**Kick-off: air-cooled robotic MIG/MAG torch neck, 350 A, 45 degrees, extended**

Our dealers serve robot welding shops whose fixtures are too deep for a short torch. They need an exchangeable neck, sold complete with its wear parts, that a fitter can swap without re-teaching the robot. We expect to sell 2,000 a year.

- **Rating:** 350 A at about 32 V, 60% duty, on CO2, tested to IEC 60974-7. The contact tip may reach 400 °C and the nozzle 250 °C.
- **Wire and gas:** wire from 0.8 to 1.6 mm, delivered for 1.2 mm. Gas up to 18 l/min, with no more than 0.2 bar lost.
- **Reach:** the wire leaves at least 280 mm ahead of the socket's stop and 120 mm below its axis. Every neck is within 0.5 mm of nominal.
- **Access:** at most 27 mm across anywhere, and 20 mm at the gas outlet.
- **Mass:** 850 g complete.
- **Safety:** all outside metal ahead of the socket, except the contact tip, is insulated from the current, and tested at 500 V.
- **Crash:** the collision mount releases at 50 N sideways on the nozzle's mouth. The neck must not take a set.
- **Upkeep:** the nozzle comes off by hand and the tip with one spanner, on the robot. Tips must interchange with the common M6 type, 45 mm long.

The neck fits our existing torch body. Its socket is 17 mm in bore and 18 mm deep to a stop shoulder, then 14 mm in bore for 10 mm. The 17 mm bore feeds the current. Wire and gas enter through the floor, and the gas is sealed in the 14 mm bore. A side pad, 10 mm long and centred 9.5 mm ahead of the shoulder, closes with 4 kN to 6.5 mm from the axis. Its face is parallel to the plane of the bend.

Factory cost should stay below €90. We are a turning and tube-bending shop. Special tooling may cost €10,000 in all, and one fitter assembles the necks.

## Design

**1. What loads the neck**

The crash governs strength. The nozzle's mouth lies 186 mm along the front leg from where the leg axes cross. There, 50 N sideways twists the rear leg with 50 × 131.5 mm = 6.6 N m. It bends the neck with 50 × 291.5 mm = 14.6 N m at the rear collar's outer face, just ahead of the socket.

The current itself is a small load. About 208 mm of Cu-DHP copper with 163 mm² of section has about 28 µΩ, so 350 A makes 3.4 W. The heat that matters comes from the arc, and the copper must lead it back.

**2. Legs long enough to bend and hold**

The wire leaves 191 mm from the crossing, and the stem's stop lies 178.5 mm behind it. At 45 degrees this puts the tool point 313.6 mm ahead of the stop and 135.1 mm below the axis.

The shortest front leg that the brief allows is 120 / sin 45° = 170 mm. Tip and tip body take 99 mm of it and the bend 41 mm. That leaves 29 mm of straight tube for the bending tools and the collar. The chosen leg leaves 51 mm.

The centre-line radius is 100 mm, which stretches the jacket's outer fibre by 10 / 100 = 10%. A tighter bend would stretch it more and press the wire harder on its liner.

**3. A dead outside on a live tube**

A bare copper neck with only its nozzle insulated would be cheaper, but it could strike an arc on the fixture. An outer layer of plastic would face the spatter. I choose three layers:

- a copper conductor, 16 mm outside and 7 mm inside
- silicone-coated glass braid, 0.8 mm thick and good for 250 °C
- a stainless 304 jacket, 20 × 1 mm

Tubes bent separately will not slide over each other, because straight legs cannot pass a bend. So all three go together straight, with 0.4 mm of play on diameter, and are bent as one. The bend flattens the jacket onto the others and locks them without screws or potting.

The conductor's size is bounded on both sides:

- **14 mm:** at the brazing socket, where heat has softened the copper, the crash would cause about 67 MPa. Annealed copper yields at 60 to 70 MPa.
- **16 mm:** 12.05 N m of bending on 341 mm³, with the twist, gives 39 MPa without help from the jacket.
- **18 mm:** this adds 99 g, nearly all that the mass limit leaves.
- **20 mm:** with braid, jacket and collars it comes to 28 mm across, over the limit.

A PTFE collar closes each end of the jacket. Both collars are the same 24 mm piece, which saves a set-up.

Beyond each collar a gap of 0.5 mm lets the barrel and the insulator's insert seat first. Left open, it would show live metal at its bottom, so a ring of silicone sponge fills it. The ring is 1 mm thick before it is pressed, soft enough to close by hand, and of a grade for 250 °C. The same ring serves both ends.

**4. A brass stem for the socket**

The barrel must be 17 mm, more than the conductor's 16 mm, so it cannot be turned on the tube. A brass stem is brazed in instead. Its neck ends 40 mm ahead of the collar's outer face, which moves the softened copper forward and cuts the bending there from about 14 to 12 N m.

The side pad bears on a flat 11 mm wide. With 4 kN it resists 4,000 × 5.5 mm = 22 N m, against 6.6 N m in a crash. The flat also sets the bend's direction. An 11 × 2 mm FKM O-ring seals the spigot with 25% squeeze.

**5. Getting heat out of the tip**

The tip body screws straight into the conductor, so current and heat cross only one joint between the two. Brass would be easier to turn, but conducts about a third as well. I use copper in the hard grade CuCr1Zr for tip body and tip, because ordinary hard copper softens at these temperatures.

The tip seats on 29 mm² of shoulder. It stands 5 mm proud of the nozzle, so its 7 mm end reaches where the nozzle cannot. The cost is more heat on the tip.

**6. An insulator that carries the nozzle**

The nozzle needs a metal thread, and so does the tip body. A brass shell and a brass insert are therefore joined by a moulded core. A machined plastic bush would need its own fastening to both.

The core is a bakelite-type thermoset in a glass-filled silicone grade for 300 °C. I estimate 210 to 260 °C in service, still to be tested. Grooves and flutes lock the pieces together. The insert seats metal to metal on the tip body and shuts in the gas.

**7. Gas and wire share one bore**

A separate gas tube would thicken the neck, so gas flows round the 4.2 mm liner. It leaves the tip body by four 2 mm holes and crosses an alumina baffle by six 1.8 mm holes. The narrowest place is beside the liner's nipple: 9.5 mm², or 32 m/s at 18 l/min.

The baffle is trapped between insulator and nozzle. Fitted backwards, it holds the nozzle 15 mm from home, and the 12 mm nose cannot engage.

The liner's bore is 1.8 mm and the passage ahead of it 2.2 mm, so both pass 1.6 mm wire. The tip delivered is for 1.2 mm wire; other sizes get a matching tip and liner.

The nozzle is copper, chrome plated against spatter, and tapers from 21.5 to 17.8 mm to meet the access limit.

**8. Making 2,000 a year**

- **Conductor and jacket:** stock tube, bent together. The conductor's front seat and thread are cut after the bend, so springback does not reach the tool point.
- **Stem, collars, tip body, shell, insert, tip, nozzle and nipple:** turned from bar or tube, with no special tooling.
- **Core:** transfer moulded. It is the only piece that needs a mould, and is drafted 1 degree.
- **Bought:** braid, O-ring, soft rings, baffle and liner coil.

**9. Assembly and service**

1. Braze the stem into the straight conductor, dress the joint and test for leaks.
2. Slide on braid and jacket from the front, since the braid cannot pass the barrel.
3. Hold the neck by barrel and flat, bend it, and set its front end within 0.1 mm.
4. Cut the front seat and thread, and gauge them.
5. Press on the collars, and fit the rear soft ring and the O-ring.
6. Fit the tip body with 9 N m, slip the front soft ring over it, and fit the insulator with 6 N m, then the baffle.
7. Fit the tip with 3 N m and the nozzle by hand, about 3 N m. Gauge the tool point and test the insulation.
8. Crimp the nipple on the liner, trim and point the liner, and feed it in from behind.

The falling torques let the nozzle come off without the insulator. To change the liner, the neck leaves its socket and a hook draws the nipple. There are no cables or hoses in the neck.

**10. Check against the brief**

- **350 A, 60%, IEC 60974-7:** to be tested for heating, with at most 400 °C at the tip and 250 °C at the nozzle.
- **Wire:** met by changing liner and tip.
- **Gas loss:** to be tested. The dynamic pressure at the narrowest place is about 0.01 bar.
- **Reach:** met, 313.6 and 135.1 mm.
- **Tool point within 0.5 mm:** to be tested on every neck by gauge.
- **Access:** met, 24 mm at the collars and 17.8 mm at the outlet.
- **Mass:** met, about 730 to 750 g.
- **Insulation:** to be tested on every neck. The shortest path that solid insulation does not block is about 1.75 mm, from the shell's nose to the tip body. The soft rings cover the live metal behind the rear collar and ahead of the front one: each is 1 - 0.5 = 0.5 mm thicker than its gap, and so still touches both sides if the gap comes out 0.3 mm too wide. Whether the front ring keeps its spring at about 200 °C is to be tested.
- **Crash:** the metal passes on paper: conductor 39 MPa against at least 60, stem 40 and shell nose 18 against about 125 for soft brass, and tip body 96. Tightening to 9 N m adds about 4.5 kN / 31 mm² = 144 MPa to the tip body, which makes 240 against about 380 for its grade. The conductor's joint needs sound braze over the whole end face of the conductor: the stem's pin alone would see 12.6 N m on 71 mm³, or 176 MPa, more than soft brass bears. A leak test does not prove that face, so brazed samples must be bent and cut open before release. The core sees about 7 MPa in bearing; its hot strength is to be tested.
- **Upkeep:** met for the tip, which is M6, 45 mm long and has flats for a 7 mm spanner. The nozzle is to be tested with gloves: 3 N m on 21.5 mm takes 280 N of friction at the rim, which is a hard grip. If gloves slip, the torque must come down or the knurl become coarser. The insulator has no flats and needs a strap wrench.
- **Socket:** met. The 17 mm barrel enters 18 mm to its stop, and the 14 mm spigot fills 9.5 of its 10 mm. The flat is 12 mm long for the 10 mm pad, 6.5 mm from the axis and centred 9.5 mm ahead of the shoulder.
- **Cost and tooling:** not costed. Stock tube, turned pieces, one collar for both ends and a single moulded piece serve them. Still to be added up are the pieces and one fitter's hours for 2,000 necks, against €90 each, and the mould, bending tools, fixtures, gauges and any tooling for the baffle, against €10,000.

One more weak spot: the collars' press fit is gone at about 70 °C. The torch body and the insulator then keep them in place, through the soft rings.

design.py (build123d, millimetres) builds the pieces and their assembly, and ends with product, the parts list, where each made piece names the folder of its shop programs. Its other words: bodies: what moves as one, the first standing still; joins: how the copies of a body hold; joints: a tree, each at 0 in the pose drawn; lifted: off the floor for this move; flexible: thin and springy; cables: drawn only; order: each copy with the way it comes from, and how far; show: about six seconds of the product at work; stands: false if it is held, hung or bolted down; mounted: what a wall, door or bench holds; comes_out: pulls right out; along: threaded on before the wire is fixed; prop: only held or worked on; part_of: the larger machine; in_place: wound, tied or threaded where it sits; yearly: how many are made in a year; spec: the ratings, loads, sizes and flows of such a product; tools: tool points with their payload; tolerances: datums, sizes and fits that matter, by piece.

FILE: design.py
"""Air-cooled robotic MIG/MAG welding torch neck: 350 A, 45 degrees, extended, with its wear parts."""
import math

from build123d import *


# Centre line. The legs are measured from where their axes cross to the outer face of each collar.
BEND_ANGLE = 45
BEND_R = 100
REAR_LEG = 160
FRONT_LEG = 92
BEND_TANGENT = BEND_R * math.tan(math.radians(BEND_ANGLE / 2))

# Limits of the tool point, from the stem's shoulder, barrel and clamp flat
SET_LIMIT = 0.1  # of the conductor's front end, as the bent neck is set in its fixture
TOOL_POINT_LIMIT = 0.5  # of the wire's exit, on the finished neck

# Shop sizes
EDGE = 0.3
LEAD_IN = 0.5
SLIP = 0.1
CARBIDE_POINT, HSS_POINT, FLAT_POINT = 140, 118, 180
GUIDE_POINT = 60  # cones that lead liner, wire and baffle on

# Three tubes, slid together straight and bent as one: the bend flattens the jacket onto the other two, and locks them
JACKET_D = 20
JACKET_WALL = 1  # precision tube, its bore within 0.08
JACKET_BORE = JACKET_D - 2 * JACKET_WALL
CONDUCTOR_D, CONDUCTOR_BORE = 16, 7  # 163 mm2 of half-hard copper, within 0.08 across; it bears a crash without the jacket
TUBE_COPPER = "Cu-DHP R250"
SLEEVE_WALL = 0.8  # within 0.1; leaves 0.4 of play in the jacket
SLEEVE_D = CONDUCTOR_D + 2 * SLEEVE_WALL
SLEEVE_END_PLAY = 0.5  # the glass braid lies fast on the conductor, and grows with it

# Brazed joint between conductor and stem
SOCKET_D, SOCKET_DEPTH = 10, 10.5
PIN_D, PIN_L = SOCKET_D - SLIP, 10
NECK_L = 40  # of the stem inside the jacket; keeps the copper that the braze softens away from the greatest bending

# Insulating collars, alike at both ends: pressed on the jacket, and kept there by the torch body and by the insulator when hot
COLLAR_D, COLLAR_L, COLLAR_EDGE = 24, 9, 0.6
COLLAR_LIP, COLLAR_PRESS = 1.5, 0.1
JACKET_SETBACK = 4.5  # from a collar's outer face to the jacket's end

# Rear stem: barrel 17 h8 and spigot 14 h8 for the socket of the torch body, in which it stops on the shoulder between them
BARREL_D, BARREL_L = 17, 18.5
SPIGOT_D = 14
STEM_L = 28
SPIGOT_LEAD = 0.8
ORING_BORE, ORING_CORD, ORING_Z = 11, 2, 23.5
ORING_GROOVE_W = 2.6
# The socket's clamp pad is screwed down on this flat: it clocks the bend without play, presses the barrel home and stops pull-out
CLAMP_FLAT_DEPTH, CLAMP_FLAT_FROM, CLAMP_FLAT_L = 2, 3, 12
CLAMP_FLAT_Y, CLAMP_FLAT_Z = BARREL_D / 2 - CLAMP_FLAT_DEPTH, CLAMP_FLAT_FROM + CLAMP_FLAT_L / 2
STEM_GAS_D, STEM_GAS_DEPTH = 8, 18
NIPPLE_SEAT_D = 9.5
COLLAR_BORES = [(JACKET_D - COLLAR_PRESS, -COLLAR_L, -JACKET_SETBACK), (JACKET_BORE + 2 * SLIP, -JACKET_SETBACK, -COLLAR_LIP), (BARREL_D + SLIP, -COLLAR_LIP, 0)]

# Soft insulating rings, alike at both ends: they cover the live metal between a collar and the torch body or the insulator
SOFT_RING_D, SOFT_RING_BORE = 21, BARREL_D - COLLAR_PRESS  # grips the barrel
SOFT_RING_L = 0.5  # as pressed in its gap; 1 when free

# Threads, as (diameter, pitch)
NECK_THREAD = (10, 1)
INSULATOR_THREAD = (12, 1)
NOZZLE_THREAD = (18, 1.5)
TIP_THREAD = (6, 1)  # M6 of the standard 45 mm contact tip
RELIEF_W = 2
THREAD_LEAD = 0.7  # chamfer of a male thread, in pitches
TAP_LEAD, CHIP_ROOM = 3, 2.5  # in pitches: the tap goes so far past the male end, and the drill so far past the tap

# Tip body and contact tip are of chrome-zirconium copper, which stays hard to 475 C
HARD_COPPER = "CuCr1Zr R470"

# Tip body, from its shoulder
BODY_L, BODY_TAIL = 76, 13
BODY_END = BODY_L - BODY_TAIL
BODY_COLLAR_D, BODY_COLLAR_L, BODY_FLATS = 16, 5, 14  # the insulator seats all round on this collar, which shuts in the gas
BODY_THREAD_END, SHANK_Z = 15, 16
SHANK_D, SHANK_TAPER_L = 10, 2  # tapers to the contact tip, and so leads the baffle on
GAS_BORE, GAS_BORE_END = 6, 42.5
LINER_FUNNEL = 0.8  # opens wider than the conductor's bore
GAS_HOLE_D, GAS_HOLES, GAS_HOLE_Z = 2, 4, 41
LINER_SEAT_D, LINER_SEAT_Z = 4.5, 46
WIRE_PASSAGE_D = 2.2  # passes wire to 1.6 mm
TIP_PILOT_D = 6.4  # clears the run-out of the tip's thread
NECK_TAP_DEPTH = BODY_TAIL + TAP_LEAD * NECK_THREAD[1]
NECK_DRILL_DEPTH = NECK_TAP_DEPTH + CHIP_ROOM * NECK_THREAD[1]

# Insulator, from its shell's rear face: a core moulded between a brass shell and a threaded insert.
CORE_COMPOUND = "glass-filled silicone thermoset, 300 C"
RING_D, RING_GAP = 21, 2.5
RING_PLAY = SOFT_RING_L  # to the front collar, so that the insert seats first; the soft ring fills it
RING_L = RING_GAP - RING_PLAY
SHELL_D, SHELL_L = 22, 21.5
SHELL_BORE, SHELL_DEPTH = 19, 19
NOSE_L = 12  # ends short of the nozzle's waist; half a diameter of thread is stronger than this thin nose
NOSE_END = SHELL_L + NOSE_L
NOSE_BORE, NOSE_RELIEF_D, NOSE_RELIEF_W = 13.5, 16, 2.5
ANCHOR_DEPTH, ANCHOR_W, SHELL_ANCHOR_Z = 0.5, 3, 11  # grooves that lock the core lengthwise
FLUTES, FLUTE_D, FLUTE_L = 4, 6, 8  # key the core against turning
FLUTE_R = (SHELL_BORE - FLUTE_D) / 2 + ANCHOR_DEPTH
INSERT_D, INSERT_L = 16, 15
INSERT_Z = BODY_COLLAR_L - RING_GAP
INSERT_PILOT_D = 12.2  # lets the insert down on the mould's pin one way only
INSERT_TAP_DEPTH = BODY_THREAD_END - BODY_COLLAR_L + TAP_LEAD * INSULATOR_THREAD[1]  # the reamed land beyond it shuts on that pin
CORE_REAR_BORE, CORE_DRAFT = 16.4, 1
CORE_TAPER = 2 * math.tan(math.radians(CORE_DRAFT))
NOZZLE_Z = RING_GAP + SHELL_L

# Nozzle, size 8 tapered, from its rear face
NOZZLE_D, NOZZLE_L, NOZZLE_EDGE = 21.5, 70, 0.6
MOUTH_D, MOUTH_ROUND = 17.8, 0.8
MOUTH_BORE = 13
CONE_Z = 44
WAIST_Z, WAIST_R, WAIST_DEPTH = 21, 2, 1.2
KNURL_FROM, KNURL_TO = 23, 38
KNURL_TEETH, KNURL_DEPTH = 68, 0.3
CHAMBER_D, THROAT_Z = 15, 57
NOZZLE_RELIEF_D, NOZZLE_RELIEF_W = 18.4, 3

# Ceramic gas baffle, from the rear of its flange
BAFFLE_FLANGE_D, BAFFLE_FLANGE_L, BAFFLE_PLAY = 16.2, 2.5, 0.4
BAFFLE_D, BAFFLE_FRONT_D, BAFFLE_L = 13.2, 12.6, 18  # neither end enters the insulator: turned round, it stops the nozzle
BAFFLE_CHAMBER_D, BAFFLE_CHAMBER_L, BAFFLE_BORE = 11.2, 9, 10.3
BAFFLE_HOLE_D, BAFFLE_HOLES = 1.8, 6
BAFFLE_Z = NOZZLE_Z + NOSE_L
NOZZLE_STEP = NOSE_L + BAFFLE_FLANGE_L + BAFFLE_PLAY

# Contact tip for 1.2 mm wire, from its shoulder
TIP_END_D, TIP_ROUND = 7, 2
TIP_L, TIP_TAIL = 45, 9
TIP_END = TIP_L - TIP_TAIL
TIP_D, TIP_CONE_Z = 9, 18
TIP_FLATS, TIP_FLAT_Z, TIP_FLAT_L = 7, 3, 6
TIP_BORE, TIP_FUNNEL_D = 1.35, 3.2  # the drawn bore runs through without a step
TIP_RUN_OUT, TIP_ROOT_R, TIP_EDGE = 1.5, 0.2, 0.1  # the thread runs out with no groove, and the shoulder bears nearly to its rim
TIP_TAP_DEPTH = TIP_TAIL + TAP_LEAD * TIP_THREAD[1]
TIP_DRILL_DEPTH = TIP_TAP_DEPTH + CHIP_ROOM * TIP_THREAD[1]

# Liner, its nipple and the welding wire
LINER_D, LINER_BORE = 4.2, 1.8
LINER_POINT_D = 2.6  # its cut end is ground to a cone, which finds the seat from anywhere in the gas bore
NIPPLE_HEAD_D, NIPPLE_HEAD_L, NIPPLE_FLATS = NIPPLE_SEAT_D - SLIP, 2, 5.6  # gas passes the flats
NIPPLE_D, NIPPLE_L, NIPPLE_GRIP = 5.4, 13, 9
NIPPLE_NECK_D, NIPPLE_NECK_L = 3.6, 2  # a nail or hook gets under the flats here, and draws the liner
NIPPLE_FUNNEL = 0.8
WIRE_D, WIRE_L, STICK_OUT = 1.2, 145, 15

# Ends of the bent pieces along the rear and the front leg
JACKET_ENDS = (REAR_LEG - JACKET_SETBACK, FRONT_LEG - JACKET_SETBACK)
SLEEVE_ENDS = (REAR_LEG - COLLAR_LIP - SLEEVE_END_PLAY, FRONT_LEG - COLLAR_LIP - SLEEVE_END_PLAY)
CONDUCTOR_ENDS = (REAR_LEG - NECK_L, FRONT_LEG)
NIPPLE_Z = STEM_L - NIPPLE_HEAD_L
LINER_ENDS = (REAR_LEG + NIPPLE_Z - NIPPLE_L + NIPPLE_GRIP, FRONT_LEG + LINER_SEAT_Z)
TIP_END_Z = BODY_END + TIP_END
REARWARD = Vector(1, 0, 0)
FORWARD = Vector(-math.cos(math.radians(BEND_ANGLE)), 0, -math.sin(math.radians(BEND_ANGLE)))


def tap_drill(thread):
    return thread[0] - thread[1]


def relief_d(thread):
    return thread[0] - 1.3 * thread[1]


def point_l(d, angle):
    """Length of a drill's point."""
    return d / 2 * math.tan(math.radians(90 - angle / 2))


def turned(*corners):
    """Half section of a round body about Z, through corners (diameter, z), closed along the axis."""
    ends = [(0, z) for d, z in (corners[-1], corners[0]) if d]
    with BuildSketch(Plane.XZ) as section:
        Polygon(*[(d / 2, z) for d, z in corners], *ends, align=None)
    return section.sketch


def drilled(d, mouth, bottom, angle=FLAT_POINT):
    """Half section of a hole on Z that is d across from mouth to bottom, and ends in the drill's point."""
    return turned((d, mouth), (d, bottom), (0, bottom + math.copysign(point_l(d, angle), bottom - mouth)))


def groove(d0, d1, z, width):
    """Section of a square groove between two diameters, from z up."""
    with BuildSketch(Plane.XZ) as section:
        with Locations(((d0 + d1) / 4, z + width / 2)):
            Rectangle(abs(d1 - d0) / 2, width)
    return section.sketch


def flats(across, d, z):
    """What two spanner flats take off a diameter d, at height z."""
    with BuildSketch(Plane.XY.offset(z)) as section:
        with GridLocations(0, across + d, 1, 2):
            Rectangle(2 * d, d)
    return section.sketch


def rims(builder, *places):
    """The circular edges about Z at the places (diameter, z)."""
    return [e for e in builder.edges().filter_by(GeomType.CIRCLE)
            if any(abs(2 * e.radius - d) < 1e-3 and (e.arc_center - Vector(0, 0, z)).length < 1e-3 for d, z in places)]


def bent_tube(d, bore, ends):
    """A tube along the neck's centre line; its origin is where the legs cross."""
    with BuildPart() as tube:
        with BuildLine() as centre_line:
            FilletPolyline(REARWARD * ends[0], (0, 0, 0), FORWARD * ends[1], radius=BEND_R)
        with BuildSketch(Plane.YZ.offset(ends[0])):
            Circle(d / 2)
            Circle(bore / 2, mode=Mode.SUBTRACT)
        sweep(path=centre_line.wire())
    return tube.part


def end_face(way, end):
    """The plane of a tube's end, Z pointing out of the tube, and the axis there."""
    return Plane(way * end, x_dir=(0, 1, 0), z_dir=way), Axis(way * end, way)


def make_jacket():
    with BuildPart() as jacket:
        add(bent_tube(JACKET_D, JACKET_BORE, JACKET_ENDS))
        chamfer([end.outer_wire().edge() for end in jacket.faces().filter_by(GeomType.PLANE)], EDGE)
        face, axis = end_face(REARWARD, JACKET_ENDS[0])  # lead-in for the insulating tube
        revolve(face * turned((JACKET_BORE + 2 * EDGE, 0), (JACKET_BORE - 2 * EDGE, -2 * EDGE)), axis, mode=Mode.SUBTRACT)
    return jacket.part


def make_insulating_tube():
    return bent_tube(SLEEVE_D, CONDUCTOR_D, SLEEVE_ENDS)


def make_conductor():
    with BuildPart() as conductor:
        add(bent_tube(CONDUCTOR_D, CONDUCTOR_BORE, CONDUCTOR_ENDS))
        chamfer(conductor.faces().filter_by(GeomType.PLANE).sort_by(Axis.X)[0].outer_wire().edge(), EDGE)
        face, axis = end_face(REARWARD, CONDUCTOR_ENDS[0])  # brazing socket
        revolve(face * drilled(SOCKET_D, 0, -SOCKET_DEPTH, HSS_POINT), axis, mode=Mode.SUBTRACT)
        revolve(face * turned((SOCKET_D + 2 * LEAD_IN, 0), (SOCKET_D, -LEAD_IN)), axis, mode=Mode.SUBTRACT)
        face, axis = end_face(FORWARD, CONDUCTOR_ENDS[1])  # seat and thread of the tip body
        revolve(face * drilled(tap_drill(NECK_THREAD), 0, -NECK_DRILL_DEPTH), axis, mode=Mode.SUBTRACT)
        revolve(face * drilled(NECK_THREAD[0], 0, -NECK_TAP_DEPTH), axis, mode=Mode.SUBTRACT)
        revolve(face * turned((NECK_THREAD[0] + 2 * EDGE, 0), (NECK_THREAD[0], -EDGE)), axis, mode=Mode.SUBTRACT)
    return conductor.part


def make_rear_stem():
    """Z points to the rear, from the collar's outer face."""
    pin_end = -NECK_L - PIN_L
    with BuildPart() as stem:
        revolve(turned((PIN_D, pin_end), (PIN_D, -NECK_L), (CONDUCTOR_D, -NECK_L), (CONDUCTOR_D, -COLLAR_LIP), (BARREL_D, -COLLAR_LIP),
                       (BARREL_D, BARREL_L), (SPIGOT_D, BARREL_L), (SPIGOT_D, STEM_L)), Axis.Z)
        revolve(groove(ORING_BORE, SPIGOT_D, ORING_Z - ORING_GROOVE_W / 2, ORING_GROOVE_W), Axis.Z, mode=Mode.SUBTRACT)
        revolve(drilled(CONDUCTOR_BORE, STEM_L, pin_end), Axis.Z, mode=Mode.SUBTRACT)
        revolve(drilled(STEM_GAS_D, STEM_L, STEM_L - STEM_GAS_DEPTH, HSS_POINT), Axis.Z, mode=Mode.SUBTRACT)
        revolve(drilled(NIPPLE_SEAT_D, STEM_L, NIPPLE_Z), Axis.Z, mode=Mode.SUBTRACT)
        chamfer(rims(stem, (SPIGOT_D, STEM_L)), SPIGOT_LEAD)
        chamfer(rims(stem, (BARREL_D, BARREL_L), (PIN_D, pin_end)), LEAD_IN)
        chamfer(rims(stem, (CONDUCTOR_BORE, pin_end), (NIPPLE_SEAT_D, STEM_L)), EDGE)
        with Locations((0, CLAMP_FLAT_Y, CLAMP_FLAT_Z)):  # clamp flat, parallel to the plane of the bend
            Box(BARREL_D, BARREL_D, CLAMP_FLAT_L, align=(Align.CENTER, Align.MIN, Align.CENTER), mode=Mode.SUBTRACT)
    return stem.part


def make_collar():
    """A stepped cup over the ends of jacket and insulating tube. Z points away from the jacket, from the outer face."""
    with BuildPart() as cup:
        revolve(turned((COLLAR_D, -COLLAR_L), (COLLAR_D, 0)), Axis.Z)
        for d, mouth, floor in COLLAR_BORES:
            revolve(drilled(d, mouth, floor), Axis.Z, mode=Mode.SUBTRACT)
        chamfer(rims(cup, (COLLAR_D, 0), (COLLAR_D, -COLLAR_L)), COLLAR_EDGE)
        chamfer(rims(cup, *[(d, mouth) for d, mouth, floor in COLLAR_BORES], (COLLAR_BORES[-1][0], 0)), EDGE)
    return cup.part


def make_soft_ring():
    """Drawn as pressed. Z points away from the collar, from its outer face."""
    with BuildPart() as ring:
        revolve(groove(SOFT_RING_BORE, SOFT_RING_D, 0, SOFT_RING_L), Axis.Z)
    return ring.part


def make_tip_body():
    """Z points forward, from the shoulder that takes the current."""
    tail_d, thread_d = NECK_THREAD[0], INSULATOR_THREAD[0]
    with BuildPart() as body:
        revolve(turned((tail_d, -BODY_TAIL), (tail_d, 0), (BODY_COLLAR_D, 0), (BODY_COLLAR_D, BODY_COLLAR_L), (thread_d, BODY_COLLAR_L),
                       (thread_d, BODY_THREAD_END), (SHANK_D, SHANK_Z), (SHANK_D, BODY_END - SHANK_TAPER_L), (TIP_D, BODY_END)), Axis.Z)
        revolve(groove(relief_d(NECK_THREAD), tail_d, -RELIEF_W, RELIEF_W), Axis.Z, mode=Mode.SUBTRACT)
        revolve(groove(relief_d(INSULATOR_THREAD), thread_d, BODY_COLLAR_L, RELIEF_W), Axis.Z, mode=Mode.SUBTRACT)
        revolve(drilled(GAS_BORE, -BODY_TAIL, GAS_BORE_END, HSS_POINT), Axis.Z, mode=Mode.SUBTRACT)
        revolve(drilled(LINER_SEAT_D, -BODY_TAIL, LINER_SEAT_Z), Axis.Z, mode=Mode.SUBTRACT)
        revolve(drilled(WIRE_PASSAGE_D, BODY_END, LINER_SEAT_Z), Axis.Z, mode=Mode.SUBTRACT)
        revolve(drilled(tap_drill(TIP_THREAD), BODY_END, BODY_END - TIP_DRILL_DEPTH, CARBIDE_POINT), Axis.Z, mode=Mode.SUBTRACT)
        revolve(drilled(TIP_THREAD[0], BODY_END, BODY_END - TIP_TAP_DEPTH), Axis.Z, mode=Mode.SUBTRACT)
        revolve(drilled(TIP_PILOT_D, BODY_END, BODY_END - RELIEF_W, CARBIDE_POINT), Axis.Z, mode=Mode.SUBTRACT)
        chamfer(rims(body, (tail_d, -BODY_TAIL)), THREAD_LEAD * NECK_THREAD[1])
        chamfer(rims(body, (GAS_BORE, -BODY_TAIL)), LINER_FUNNEL)
        chamfer(rims(body, (BODY_COLLAR_D, 0), (BODY_COLLAR_D, BODY_COLLAR_L)), EDGE)
        extrude(flats(BODY_FLATS, BODY_COLLAR_D, 0), BODY_COLLAR_L, mode=Mode.SUBTRACT)
        with Locations((0, 0, GAS_HOLE_Z)), PolarLocations(SHANK_D / 2, GAS_HOLES):
            Cylinder(GAS_HOLE_D / 2, SHANK_D / 2 + GAS_HOLE_D / 2, rotation=(0, 90, 0), mode=Mode.SUBTRACT)
    return body.part


def make_insulator_shell():
    """Z points forward, from the rear face."""
    thread_d = NOZZLE_THREAD[0]
    with BuildPart() as shell:
        revolve(turned((SHELL_D, 0), (SHELL_D, SHELL_L), (thread_d, SHELL_L), (thread_d, NOSE_END)), Axis.Z)
        revolve(groove(NOSE_RELIEF_D, thread_d, SHELL_L, NOSE_RELIEF_W), Axis.Z, mode=Mode.SUBTRACT)
        revolve(drilled(NOSE_BORE, 0, NOSE_END), Axis.Z, mode=Mode.SUBTRACT)
        revolve(drilled(SHELL_BORE, 0, SHELL_DEPTH), Axis.Z, mode=Mode.SUBTRACT)
        revolve(groove(SHELL_BORE, SHELL_BORE + 2 * ANCHOR_DEPTH, SHELL_ANCHOR_Z, ANCHOR_W), Axis.Z, mode=Mode.SUBTRACT)
        chamfer(rims(shell, (thread_d, NOSE_END)), THREAD_LEAD * NOZZLE_THREAD[1])
        chamfer(rims(shell, (SHELL_D, 0), (SHELL_D, SHELL_L)), EDGE)
        extrude(key_flutes(), FLUTE_L, mode=Mode.SUBTRACT)
    return shell.part


def key_flutes():
    with BuildSketch() as section:
        with PolarLocations(FLUTE_R, FLUTES):
            Circle(FLUTE_D / 2)
    return section.sketch


def make_insulator_insert():
    """Z points forward, from the face that seats on the tip body."""
    with BuildPart() as insert:
        revolve(turned((INSERT_D, 0), (INSERT_D, INSERT_L)), Axis.Z)  # knurled on both sides of its groove; drawn plain
        revolve(groove(INSERT_D - 2 * ANCHOR_DEPTH, INSERT_D, (INSERT_L - ANCHOR_W) / 2, ANCHOR_W), Axis.Z, mode=Mode.SUBTRACT)
        revolve(drilled(tap_drill(INSULATOR_THREAD), 0, INSERT_L), Axis.Z, mode=Mode.SUBTRACT)
        revolve(drilled(INSULATOR_THREAD[0], 0, INSERT_TAP_DEPTH), Axis.Z, mode=Mode.SUBTRACT)
        revolve(drilled(INSERT_PILOT_D, 0, RELIEF_W, CARBIDE_POINT), Axis.Z, mode=Mode.SUBTRACT)
    return insert.part


def core_corners():
    """Corners (diameter, z) of the core's drafted faces: the flange's rim from the shell, and the rear and front bore from the insert."""
    face, front_bore = INSERT_Z + INSERT_L, tap_drill(INSULATOR_THREAD)
    return ([(RING_D, 0), (RING_D - CORE_TAPER * RING_L, -RING_L)],
            [(CORE_REAR_BORE, INSERT_Z), (CORE_REAR_BORE + CORE_TAPER * (INSERT_Z + RING_L), -RING_L)],
            [(front_bore, face), (front_bore - CORE_TAPER * (NOSE_END - face), NOSE_END)])


def make_insulator_core():
    """Z points forward, from the shell's rear face."""
    rim, *bores = core_corners()
    with BuildPart() as core:
        revolve(turned(*reversed(rim), (SHELL_BORE, 0), (SHELL_BORE, SHELL_DEPTH), (NOSE_BORE, SHELL_DEPTH), (NOSE_BORE, NOSE_END)), Axis.Z)
        revolve(groove(SHELL_BORE, SHELL_BORE + 2 * ANCHOR_DEPTH, SHELL_ANCHOR_Z, ANCHOR_W), Axis.Z)
        extrude(key_flutes(), FLUTE_L)
        revolve(drilled(INSERT_D, INSERT_Z, INSERT_Z + INSERT_L), Axis.Z, mode=Mode.SUBTRACT)
        revolve(groove(INSERT_D - 2 * ANCHOR_DEPTH, INSERT_D, INSERT_Z + (INSERT_L - ANCHOR_W) / 2, ANCHOR_W), Axis.Z)
        for bore in bores:
            revolve(turned(*bore), Axis.Z, mode=Mode.SUBTRACT)
    return core.part


def make_gas_baffle():
    with BuildPart() as baffle:
        revolve(turned((BAFFLE_FLANGE_D, 0), (BAFFLE_FLANGE_D, BAFFLE_FLANGE_L), (BAFFLE_D, BAFFLE_FLANGE_L),
                       (BAFFLE_D, BAFFLE_CHAMBER_L), (BAFFLE_FRONT_D, BAFFLE_L)), Axis.Z)
        revolve(drilled(BAFFLE_BORE, 0, BAFFLE_L), Axis.Z, mode=Mode.SUBTRACT)
        revolve(drilled(BAFFLE_CHAMBER_D, 0, BAFFLE_CHAMBER_L, GUIDE_POINT), Axis.Z, mode=Mode.SUBTRACT)
        chamfer(rims(baffle, (BAFFLE_CHAMBER_D, 0)), LEAD_IN)
        with Locations((0, 0, GAS_HOLE_Z - BAFFLE_Z)), PolarLocations(BAFFLE_D / 2, BAFFLE_HOLES):
            Cylinder(BAFFLE_HOLE_D / 2, BAFFLE_D / 2, rotation=(0, 90, 0), mode=Mode.SUBTRACT)
    return baffle.part


def make_contact_tip():
    """Z points forward, from the shoulder."""
    thread_d = TIP_THREAD[0]
    with BuildPart() as tip:
        revolve(turned((thread_d, -TIP_TAIL), (thread_d, 0), (TIP_D, 0), (TIP_D, TIP_CONE_Z), (TIP_END_D, TIP_END)), Axis.Z)
        revolve(turned((TIP_FUNNEL_D, -TIP_TAIL), (0, point_l(TIP_FUNNEL_D, GUIDE_POINT) - TIP_TAIL)), Axis.Z, mode=Mode.SUBTRACT)
        revolve(drilled(TIP_BORE, -TIP_TAIL, TIP_END), Axis.Z, mode=Mode.SUBTRACT)
        fillet(rims(tip, (TIP_END_D, TIP_END)), TIP_ROUND)
        chamfer(rims(tip, (thread_d, -TIP_TAIL)), THREAD_LEAD * TIP_THREAD[1])
        chamfer(rims(tip, (TIP_D, 0), (TIP_BORE, TIP_END)), TIP_EDGE)
        fillet(rims(tip, (thread_d, 0)), TIP_ROOT_R)
        extrude(flats(TIP_FLATS, TIP_D, TIP_FLAT_Z), TIP_FLAT_L, mode=Mode.SUBTRACT)
    return tip.part


def make_nozzle():
    """Z points forward, from the rear face."""
    thread_d = NOZZLE_THREAD[0]
    with BuildPart() as nozzle:
        revolve(turned((NOZZLE_D, 0), (NOZZLE_D, CONE_Z), (MOUTH_D, NOZZLE_L)), Axis.Z)
        revolve(turned((thread_d, 0), (thread_d, NOZZLE_STEP), (CHAMBER_D, NOZZLE_STEP), (CHAMBER_D, CONE_Z), (MOUTH_BORE, THROAT_Z),
                       (MOUTH_BORE, NOZZLE_L)), Axis.Z, mode=Mode.SUBTRACT)
        revolve(groove(thread_d, NOZZLE_RELIEF_D, NOZZLE_STEP - NOZZLE_RELIEF_W, NOZZLE_RELIEF_W), Axis.Z, mode=Mode.SUBTRACT)
        with Locations((0, 0, WAIST_Z)):  # waist
            Torus(NOZZLE_D / 2 - WAIST_DEPTH + WAIST_R, WAIST_R, mode=Mode.SUBTRACT)
        fillet(rims(nozzle, (MOUTH_D, NOZZLE_L)), MOUTH_ROUND)
        chamfer(rims(nozzle, (NOZZLE_D, 0)), NOZZLE_EDGE)
        chamfer(rims(nozzle, (thread_d, 0), (MOUTH_BORE, NOZZLE_L)), EDGE)
        with BuildSketch(Plane.XY.offset(KNURL_FROM)):  # straight knurl, 90 degree grooves
            with PolarLocations(NOZZLE_D / 2, KNURL_TEETH):
                RegularPolygon(KNURL_DEPTH, 4)
        extrude(amount=KNURL_TO - KNURL_FROM, mode=Mode.SUBTRACT)
    return nozzle.part


def make_liner():
    face, axis = end_face(FORWARD, LINER_ENDS[1])
    with BuildSketch(Plane.XZ) as bevel:
        Polygon((LINER_POINT_D / 2, 0), (LINER_D, -point_l(2 * LINER_D - LINER_POINT_D, GUIDE_POINT)), (LINER_D, 0), align=None)
    with BuildPart() as liner:
        add(bent_tube(LINER_D, LINER_BORE, LINER_ENDS))  # a close-wound coil of 1.2 mm wire, drawn as a plain tube
        revolve(face * bevel.sketch, axis, mode=Mode.SUBTRACT)
    return liner.part


def make_liner_nipple():
    """Z points to the rear, from under the head."""
    with BuildPart() as nipple:
        revolve(turned((NIPPLE_D, -NIPPLE_L), (NIPPLE_D, 0), (NIPPLE_HEAD_D, 0), (NIPPLE_HEAD_D, NIPPLE_HEAD_L)), Axis.Z)
        revolve(groove(NIPPLE_NECK_D, NIPPLE_D, -NIPPLE_NECK_L, NIPPLE_NECK_L), Axis.Z, mode=Mode.SUBTRACT)
        revolve(drilled(LINER_D, -NIPPLE_L, NIPPLE_GRIP - NIPPLE_L), Axis.Z, mode=Mode.SUBTRACT)
        revolve(drilled(LINER_BORE, NIPPLE_HEAD_L, -NIPPLE_L), Axis.Z, mode=Mode.SUBTRACT)
        chamfer(rims(nipple, (LINER_BORE, NIPPLE_HEAD_L)), NIPPLE_FUNNEL)
        chamfer(rims(nipple, (NIPPLE_HEAD_D, NIPPLE_HEAD_L), (LINER_D, -NIPPLE_L)), EDGE)
        extrude(flats(NIPPLE_FLATS, NIPPLE_HEAD_D, 0), NIPPLE_HEAD_L, mode=Mode.SUBTRACT)
    return nipple.part


def make_o_ring():
    with BuildPart() as ring:
        Torus((ORING_BORE + ORING_CORD) / 2, ORING_CORD / 2)
    return ring.part


def make_welding_wire():
    """The straight end of the wire, from its point back."""
    with BuildPart() as wire:
        revolve(turned((WIRE_D, -WIRE_L), (WIRE_D, 0)), Axis.Z)
    return wire.part


# The rounded rim of the nozzle is the lowest point.
AXIS_HEIGHT = -FORWARD.Z * (FRONT_LEG + NOZZLE_Z + NOZZLE_L - MOUTH_ROUND) - FORWARD.X * (MOUTH_D / 2 - MOUTH_ROUND) + MOUTH_ROUND
CROSSING = Location((0, 0, AXIS_HEIGHT))


def rear(z):
    """The place z behind the rear collar's outer face."""
    return CROSSING * Rot(0, 90, 0) * Pos(0, 0, REAR_LEG + z)


def front(z):
    """The place z ahead of the front collar's outer face."""
    return CROSSING * Rot(0, -90 - BEND_ANGLE, 0) * Pos(0, 0, FRONT_LEG + z)


def xyz(vector):
    return [round(v, 4) for v in vector]


def thread(size, male, start, end, way=Vector(0, 0, 1)):
    return {"male": male, "d": size[0], "pitch": size[1], "from": xyz(way * start), "to": xyz(way * end)}


if __name__ == "__main__":
    collar = make_collar()
    soft_ring = make_soft_ring()
    assembly = Compound(children=[
        CROSSING * make_conductor(),  # Conductor-1
        CROSSING * make_insulating_tube(),  # Insulating tube-1
        CROSSING * make_jacket(),  # Jacket-1
        rear(0) * make_rear_stem(),  # Rear stem-1
        rear(ORING_Z) * make_o_ring(),  # O-ring-1
        rear(0) * collar,  # Collar-1
        front(0) * collar,  # Collar-2
        rear(0) * soft_ring,  # Soft ring-1
        front(0) * soft_ring,  # Soft ring-2
        front(0) * make_tip_body(),  # Tip body-1
        front(RING_GAP) * make_insulator_core(),  # Insulator core-1
        front(RING_GAP) * make_insulator_shell(),  # Insulator shell-1
        front(BODY_COLLAR_L) * make_insulator_insert(),  # Insulator insert-1
        front(BAFFLE_Z) * make_gas_baffle(),  # Gas baffle-1
        front(BODY_END) * make_contact_tip(),  # Contact tip-1
        front(NOZZLE_Z) * make_nozzle(),  # Nozzle-1
        CROSSING * make_liner(),  # Liner-1
        rear(NIPPLE_Z) * make_liner_nipple(),  # Liner nipple-1
        front(TIP_END_Z) * make_welding_wire(),  # Welding wire-1
    ])


def on_wire(angle):
    """A cable point on the centre line, so many degrees into the bend."""
    turn = Rot(0, -angle, 0)
    place = CROSSING * Pos(BEND_TANGENT, 0, -BEND_R) * turn * Pos(0, 0, BEND_R)
    return ["neck", xyz(place.position), xyz(-Plane(place).x_dir)]


AHEAD, BEHIND = xyz(FORWARD), xyz(REARWARD)
NOZZLE_TURNS = NOSE_L / NOZZLE_THREAD[1]
TOOL_POINT = xyz(front(TIP_END_Z).position)

product = {
    "name": "Air-cooled robotic MIG/MAG welding torch neck, 350 A, 45 degrees",
    "yearly": 2000,
    "pieces": {
        "Conductor": {"folder": "conductor", "material": "copper", "finish": "copper",
                      "threads": [thread(NECK_THREAD, False, FRONT_LEG, FRONT_LEG - NECK_TAP_DEPTH, FORWARD)]},
        # Glass fabric, as a braid that slides on slack, and is stroked tight on the conductor; drawn tight and bent
        "Insulating tube": {"bought": "silicone-coated glass braid sleeving, bore 16, wall 0.8, 4 kV, 250 C, cut to length", "material": "fabric",
                            "finish": "white plastic", "grams": 14},
        "Jacket": {"folder": "jacket", "material": "stainless steel 304", "finish": "stainless steel"},
        "Rear stem": {"folder": "rear_stem", "material": "brass C360", "finish": "brass"},
        "O-ring": {"bought": "ORING 11x2", "material": "rubber FKM", "finish": "black rubber"},
        "Collar": {"folder": "collar", "material": "PTFE", "finish": "white plastic"},
        "Soft ring": {"bought": "ring cut from 1 mm closed-cell silicone sponge, 250 C", "material": "rubber silicone", "finish": "black rubber", "grams": 0.05},
        "Tip body": {"folder": "tip_body", "material": "copper", "finish": "copper",
                     "threads": [thread(NECK_THREAD, True, -BODY_TAIL, -RELIEF_W),
                                 thread(INSULATOR_THREAD, True, BODY_THREAD_END, BODY_COLLAR_L + RELIEF_W),
                                 thread(TIP_THREAD, False, BODY_END - RELIEF_W, BODY_END - TIP_TAP_DEPTH)]},
        "Insulator core": {"folder": "insulator_core", "material": "bakelite", "finish": "black plastic"},
        "Insulator shell": {"folder": "insulator_shell", "material": "brass C360", "finish": "brass",
                            "threads": [thread(NOZZLE_THREAD, True, NOSE_END, SHELL_L + NOSE_RELIEF_W)]},
        "Insulator insert": {"folder": "insulator_insert", "material": "brass C360", "finish": "brass",
                             "threads": [thread(INSULATOR_THREAD, False, RELIEF_W, INSERT_TAP_DEPTH)]},
        # A wear part from a ceramics maker; its sizes are those of this nozzle and tip body
        "Gas baffle": {"bought": "alumina gas baffle for 350 A MIG torches, 16 x 18", "material": "ceramic", "finish": "#e9b8cf ceramic", "grams": 3},
        "Contact tip": {"folder": "contact_tip", "material": "copper", "finish": "brass",
                        "threads": [thread(TIP_THREAD, True, -TIP_TAIL, -TIP_RUN_OUT)]},
        "Nozzle": {"folder": "nozzle", "material": "copper", "finish": "chrome",
                   "threads": [thread(NOZZLE_THREAD, False, 0, NOZZLE_STEP - NOZZLE_RELIEF_W)]},
        "Liner": {"bought": "MIG liner coil 4.2 x 1.8, close-wound, cut to length", "material": "spring steel", "finish": "steel", "grams": 23, "flexible": True},
        "Liner nipple": {"folder": "liner_nipple", "material": "brass C260", "finish": "brass"},
        "Welding wire": {"bought": "welding wire ER70S-6, 1.2 mm", "material": "mild steel S235", "finish": "copper", "grams": 1.3, "prop": True},
    },
    "bodies": {"neck": [], "nozzle": ["Nozzle-1"], "wire": ["Welding wire-1"]},
    "joins": [
        ["Rear stem-1", "Conductor-1", "solder"],
        ["Collar-1", "Jacket-1", "press"],
        ["Collar-2", "Jacket-1", "press"],
        ["Soft ring-1", "Rear stem-1", "press"],  # stretched on the barrel; the front ring is trapped by the insulator
        ["Insulator core-1", "Insulator shell-1", "overmould"],
        ["Insulator core-1", "Insulator insert-1", "overmould"],
        ["Liner nipple-1", "Liner-1", "crimp"],  # drawn without the dents of the crimp
    ],
    # The neck has no driven axis, and the robot holds it clear of the floor. The nozzle is unscrewed by hand.
    "joints": [
        {"name": "wire feed", "type": "slide", "on": "neck", "moves": "wire", "at": TOOL_POINT, "axis": AHEAD,
         "range": [0, WIRE_L], "comes_out": True, "lifted": True},
        {"name": "nozzle change", "type": "screw", "on": "neck", "moves": "nozzle", "at": xyz(front(NOZZLE_Z).position), "axis": AHEAD,
         "pitch": NOZZLE_THREAD[1], "range": [0, 360 * NOZZLE_TURNS], "comes_out": True, "lifted": True},
    ],
    "tools": [{"on": "Contact tip-1", "at": TOOL_POINT, "payload_kg": 0}],
    # Supply: the welding source, 350 A at 32 V, 60% duty, through the socket of the torch body into the stem's barrel.
    # It runs by conductor, tip body and contact tip into the wire, and returns by the arc and the work lead.
    # Jacket, insulator shell and nozzle are dead. The stop switch lies in the collision mount, which is not part of the neck.
    "cables": [{"d": WIRE_D, "finish": "copper", "through": [  # no cable, but the same welding wire where it is bent in the liner
        ["neck", xyz(rear(STEM_L).position), xyz(-REARWARD)], on_wire(0), on_wire(BEND_ANGLE / 2), on_wire(BEND_ANGLE),
        ["neck", xyz(front(TIP_END_Z - WIRE_L).position), AHEAD]]}],
    "order": [
        # The first four steps are done with all three tubes straight. The neck is then held by its stem's barrel and clamp flat, bent as one
        # and set, and the tip body's seat and thread are cut in line with the tool point; shown in the bent shape throughout
        {"put": ["Conductor-1"]},
        {"put": ["Rear stem-1"], "from": BEHIND, "travel": 15},  # brazed, dressed flush and tried for leaks
        {"put": ["Insulating tube-1"], "along": "Conductor-1"},
        {"put": ["Jacket-1"], "along": "Insulating tube-1"},
        {"put": ["Collar-1"], "from": BEHIND, "travel": 40},
        {"put": ["Collar-2"], "from": AHEAD, "travel": 15},
        {"put": ["Soft ring-1"], "from": BEHIND, "travel": 40},
        {"put": ["O-ring-1"], "from": BEHIND, "travel": 10},
        {"put": ["Tip body-1"], "from": AHEAD, "travel": 15},  # spanner 14, 9 N m
        {"put": ["Soft ring-2"], "from": AHEAD, "travel": 65},
        {"group": "insulator", "steps": [  # insert and shell stand in the mould, and the core is moulded between them; shown as three steps
            {"put": ["Insulator insert-1"]},
            {"put": ["Insulator core-1"], "from": AHEAD, "travel": 40},
            {"put": ["Insulator shell-1"], "from": AHEAD, "travel": 40}]},
        {"put": ["@insulator"], "from": AHEAD, "travel": 65},  # strap wrench, 6 N m: twice the nozzle's, so that the nozzle comes off alone
        {"put": ["Gas baffle-1"], "from": AHEAD, "travel": 35},
        {"put": ["Contact tip-1"], "from": AHEAD, "travel": 12},  # spanner 7, 3 N m, dry
        {"put": ["Nozzle-1"], "from": AHEAD, "travel": 80},  # by hand, 3 N m
        # The nipple is crimped on first; the liner is then trimmed and fed down the bore from behind with it, and the socket
        # of the torch body keeps both in. Shown one after the other
        {"put": ["Liner-1"], "in_place": "threaded"},
        {"put": ["Liner nipple-1"], "from": BEHIND, "travel": 15},
        {"put": ["Welding wire-1"], "in_place": "threaded"},  # inched through by the feeder
    ],
    "show": [
        {"move": {"wire feed": STICK_OUT}, "seconds": 1},
        {"move": {"wire feed": 5 * STICK_OUT}, "seconds": 1.5, "steady": True},
        {"move": {"wire feed": 0}, "seconds": 1},
        {"move": {"nozzle change": 360 * NOZZLE_TURNS}, "seconds": 1.5},
        {"move": {"nozzle change": 0}, "seconds": 1.5},
    ],
    "stands": False,
    "mounted": ["Rear stem-1"],
    "part_of": "arc-welding robot",
    "tolerances": {
        "Rear stem": {"general": "ISO 2768-mK",
                      "datums": [[SPIGOT_D / 2 + 0.5, 0, BARREL_L], [0, -BARREL_D / 2, CLAMP_FLAT_Z], [0, CLAMP_FLAT_Y, CLAMP_FLAT_Z]],
                      "features": [{"at": [0, 0, CLAMP_FLAT_FROM / 2], "d": BARREL_D, "size": "h8", "ra": 0.8},
                                   {"at": [0, CLAMP_FLAT_Y, CLAMP_FLAT_Z], "place": 0.05, "ra": 1.6},
                                   {"at": [SPIGOT_D / 2, 0, BARREL_L + 1], "size": "h8", "position": 0.03, "ra": 0.8},
                                   {"at": [ORING_BORE / 2, 0, ORING_Z], "size": "h9", "ra": 1.6}]},
        "Conductor": {"general": "ISO 2768-mK",
                      "datums": [[CONDUCTOR_ENDS[0], CONDUCTOR_D / 2 - 1, 0], [CONDUCTOR_ENDS[0] - 2 * SOCKET_DEPTH, CONDUCTOR_D / 2, 0]],
                      "features": [{"at": xyz(FORWARD * FRONT_LEG + Vector(0, CONDUCTOR_D / 2 - 1, 0)), "place": 0.05, "ra": 0.8},
                                   {"at": xyz(FORWARD * (FRONT_LEG - BODY_TAIL / 2)), "d": NECK_THREAD[0], "position": 0.1}]},
        "Collar": {"general": "ISO 2768-mK", "datums": [[0, COLLAR_D / 2 - 2, 0], [0, COLLAR_D / 2, -COLLAR_L / 2]],
                   "features": [{"at": [0, 0, 2 - COLLAR_L], "d": JACKET_D - COLLAR_PRESS, "size": [-0.1, 0]}]},
        "Tip body": {"general": "ISO 2768-mK", "datums": [[BODY_FLATS / 2, 0, 0], [NECK_THREAD[0] / 2, 0, -BODY_TAIL / 2]],
                     "features": [{"at": [TIP_D / 2 - 0.5, 0, BODY_END], "place": 0.05, "ra": 0.8},
                                  {"at": [0, 0, BODY_END - TIP_TAIL / 2], "d": TIP_THREAD[0], "position": 0.1}]},
        "Contact tip": {"general": "ISO 2768-mK", "datums": [[TIP_D / 2 - 0.5, 0, 0], [TIP_THREAD[0] / 2, 0, -TIP_TAIL / 2]],
                        "features": [{"at": [0, 0, TIP_END - TIP_ROUND], "d": TIP_BORE, "size": [-0.05, 0.05], "position": 0.1}]},
    },
    "spec": {
        "grams": 730,
        "volts": 32,
        "tool_point_mm": TOOL_POINT_LIMIT,  # every neck is gauged to this, so that one takes another's place on a taught robot
        "celsius": [5, 120],  # of the neck, from cold to the end of a duty cycle; its front end alone reaches 200
        "hot": {"Contact tip-1": 400, "Nozzle-1": 250},
        "loads": [{"on": "Nozzle-1", "newtons": 50, "way": [0, 1, 0], "at": xyz(front(NOZZLE_Z + NOZZLE_L).position)}],  # the collision mount gives way
        "flows": [{"of": "shielding gas", "bar": 0.2, "bore": 3,
                   "in": xyz((rear(STEM_L - 1) * Pos(0, (NIPPLE_FLATS + STEM_GAS_D) / 4, 0)).position),
                   "out": xyz((front(NOZZLE_Z + NOZZLE_L - 2) * Pos(0, (MOUTH_BORE + TIP_END_D) / 4, 0)).position)}],
    },
}
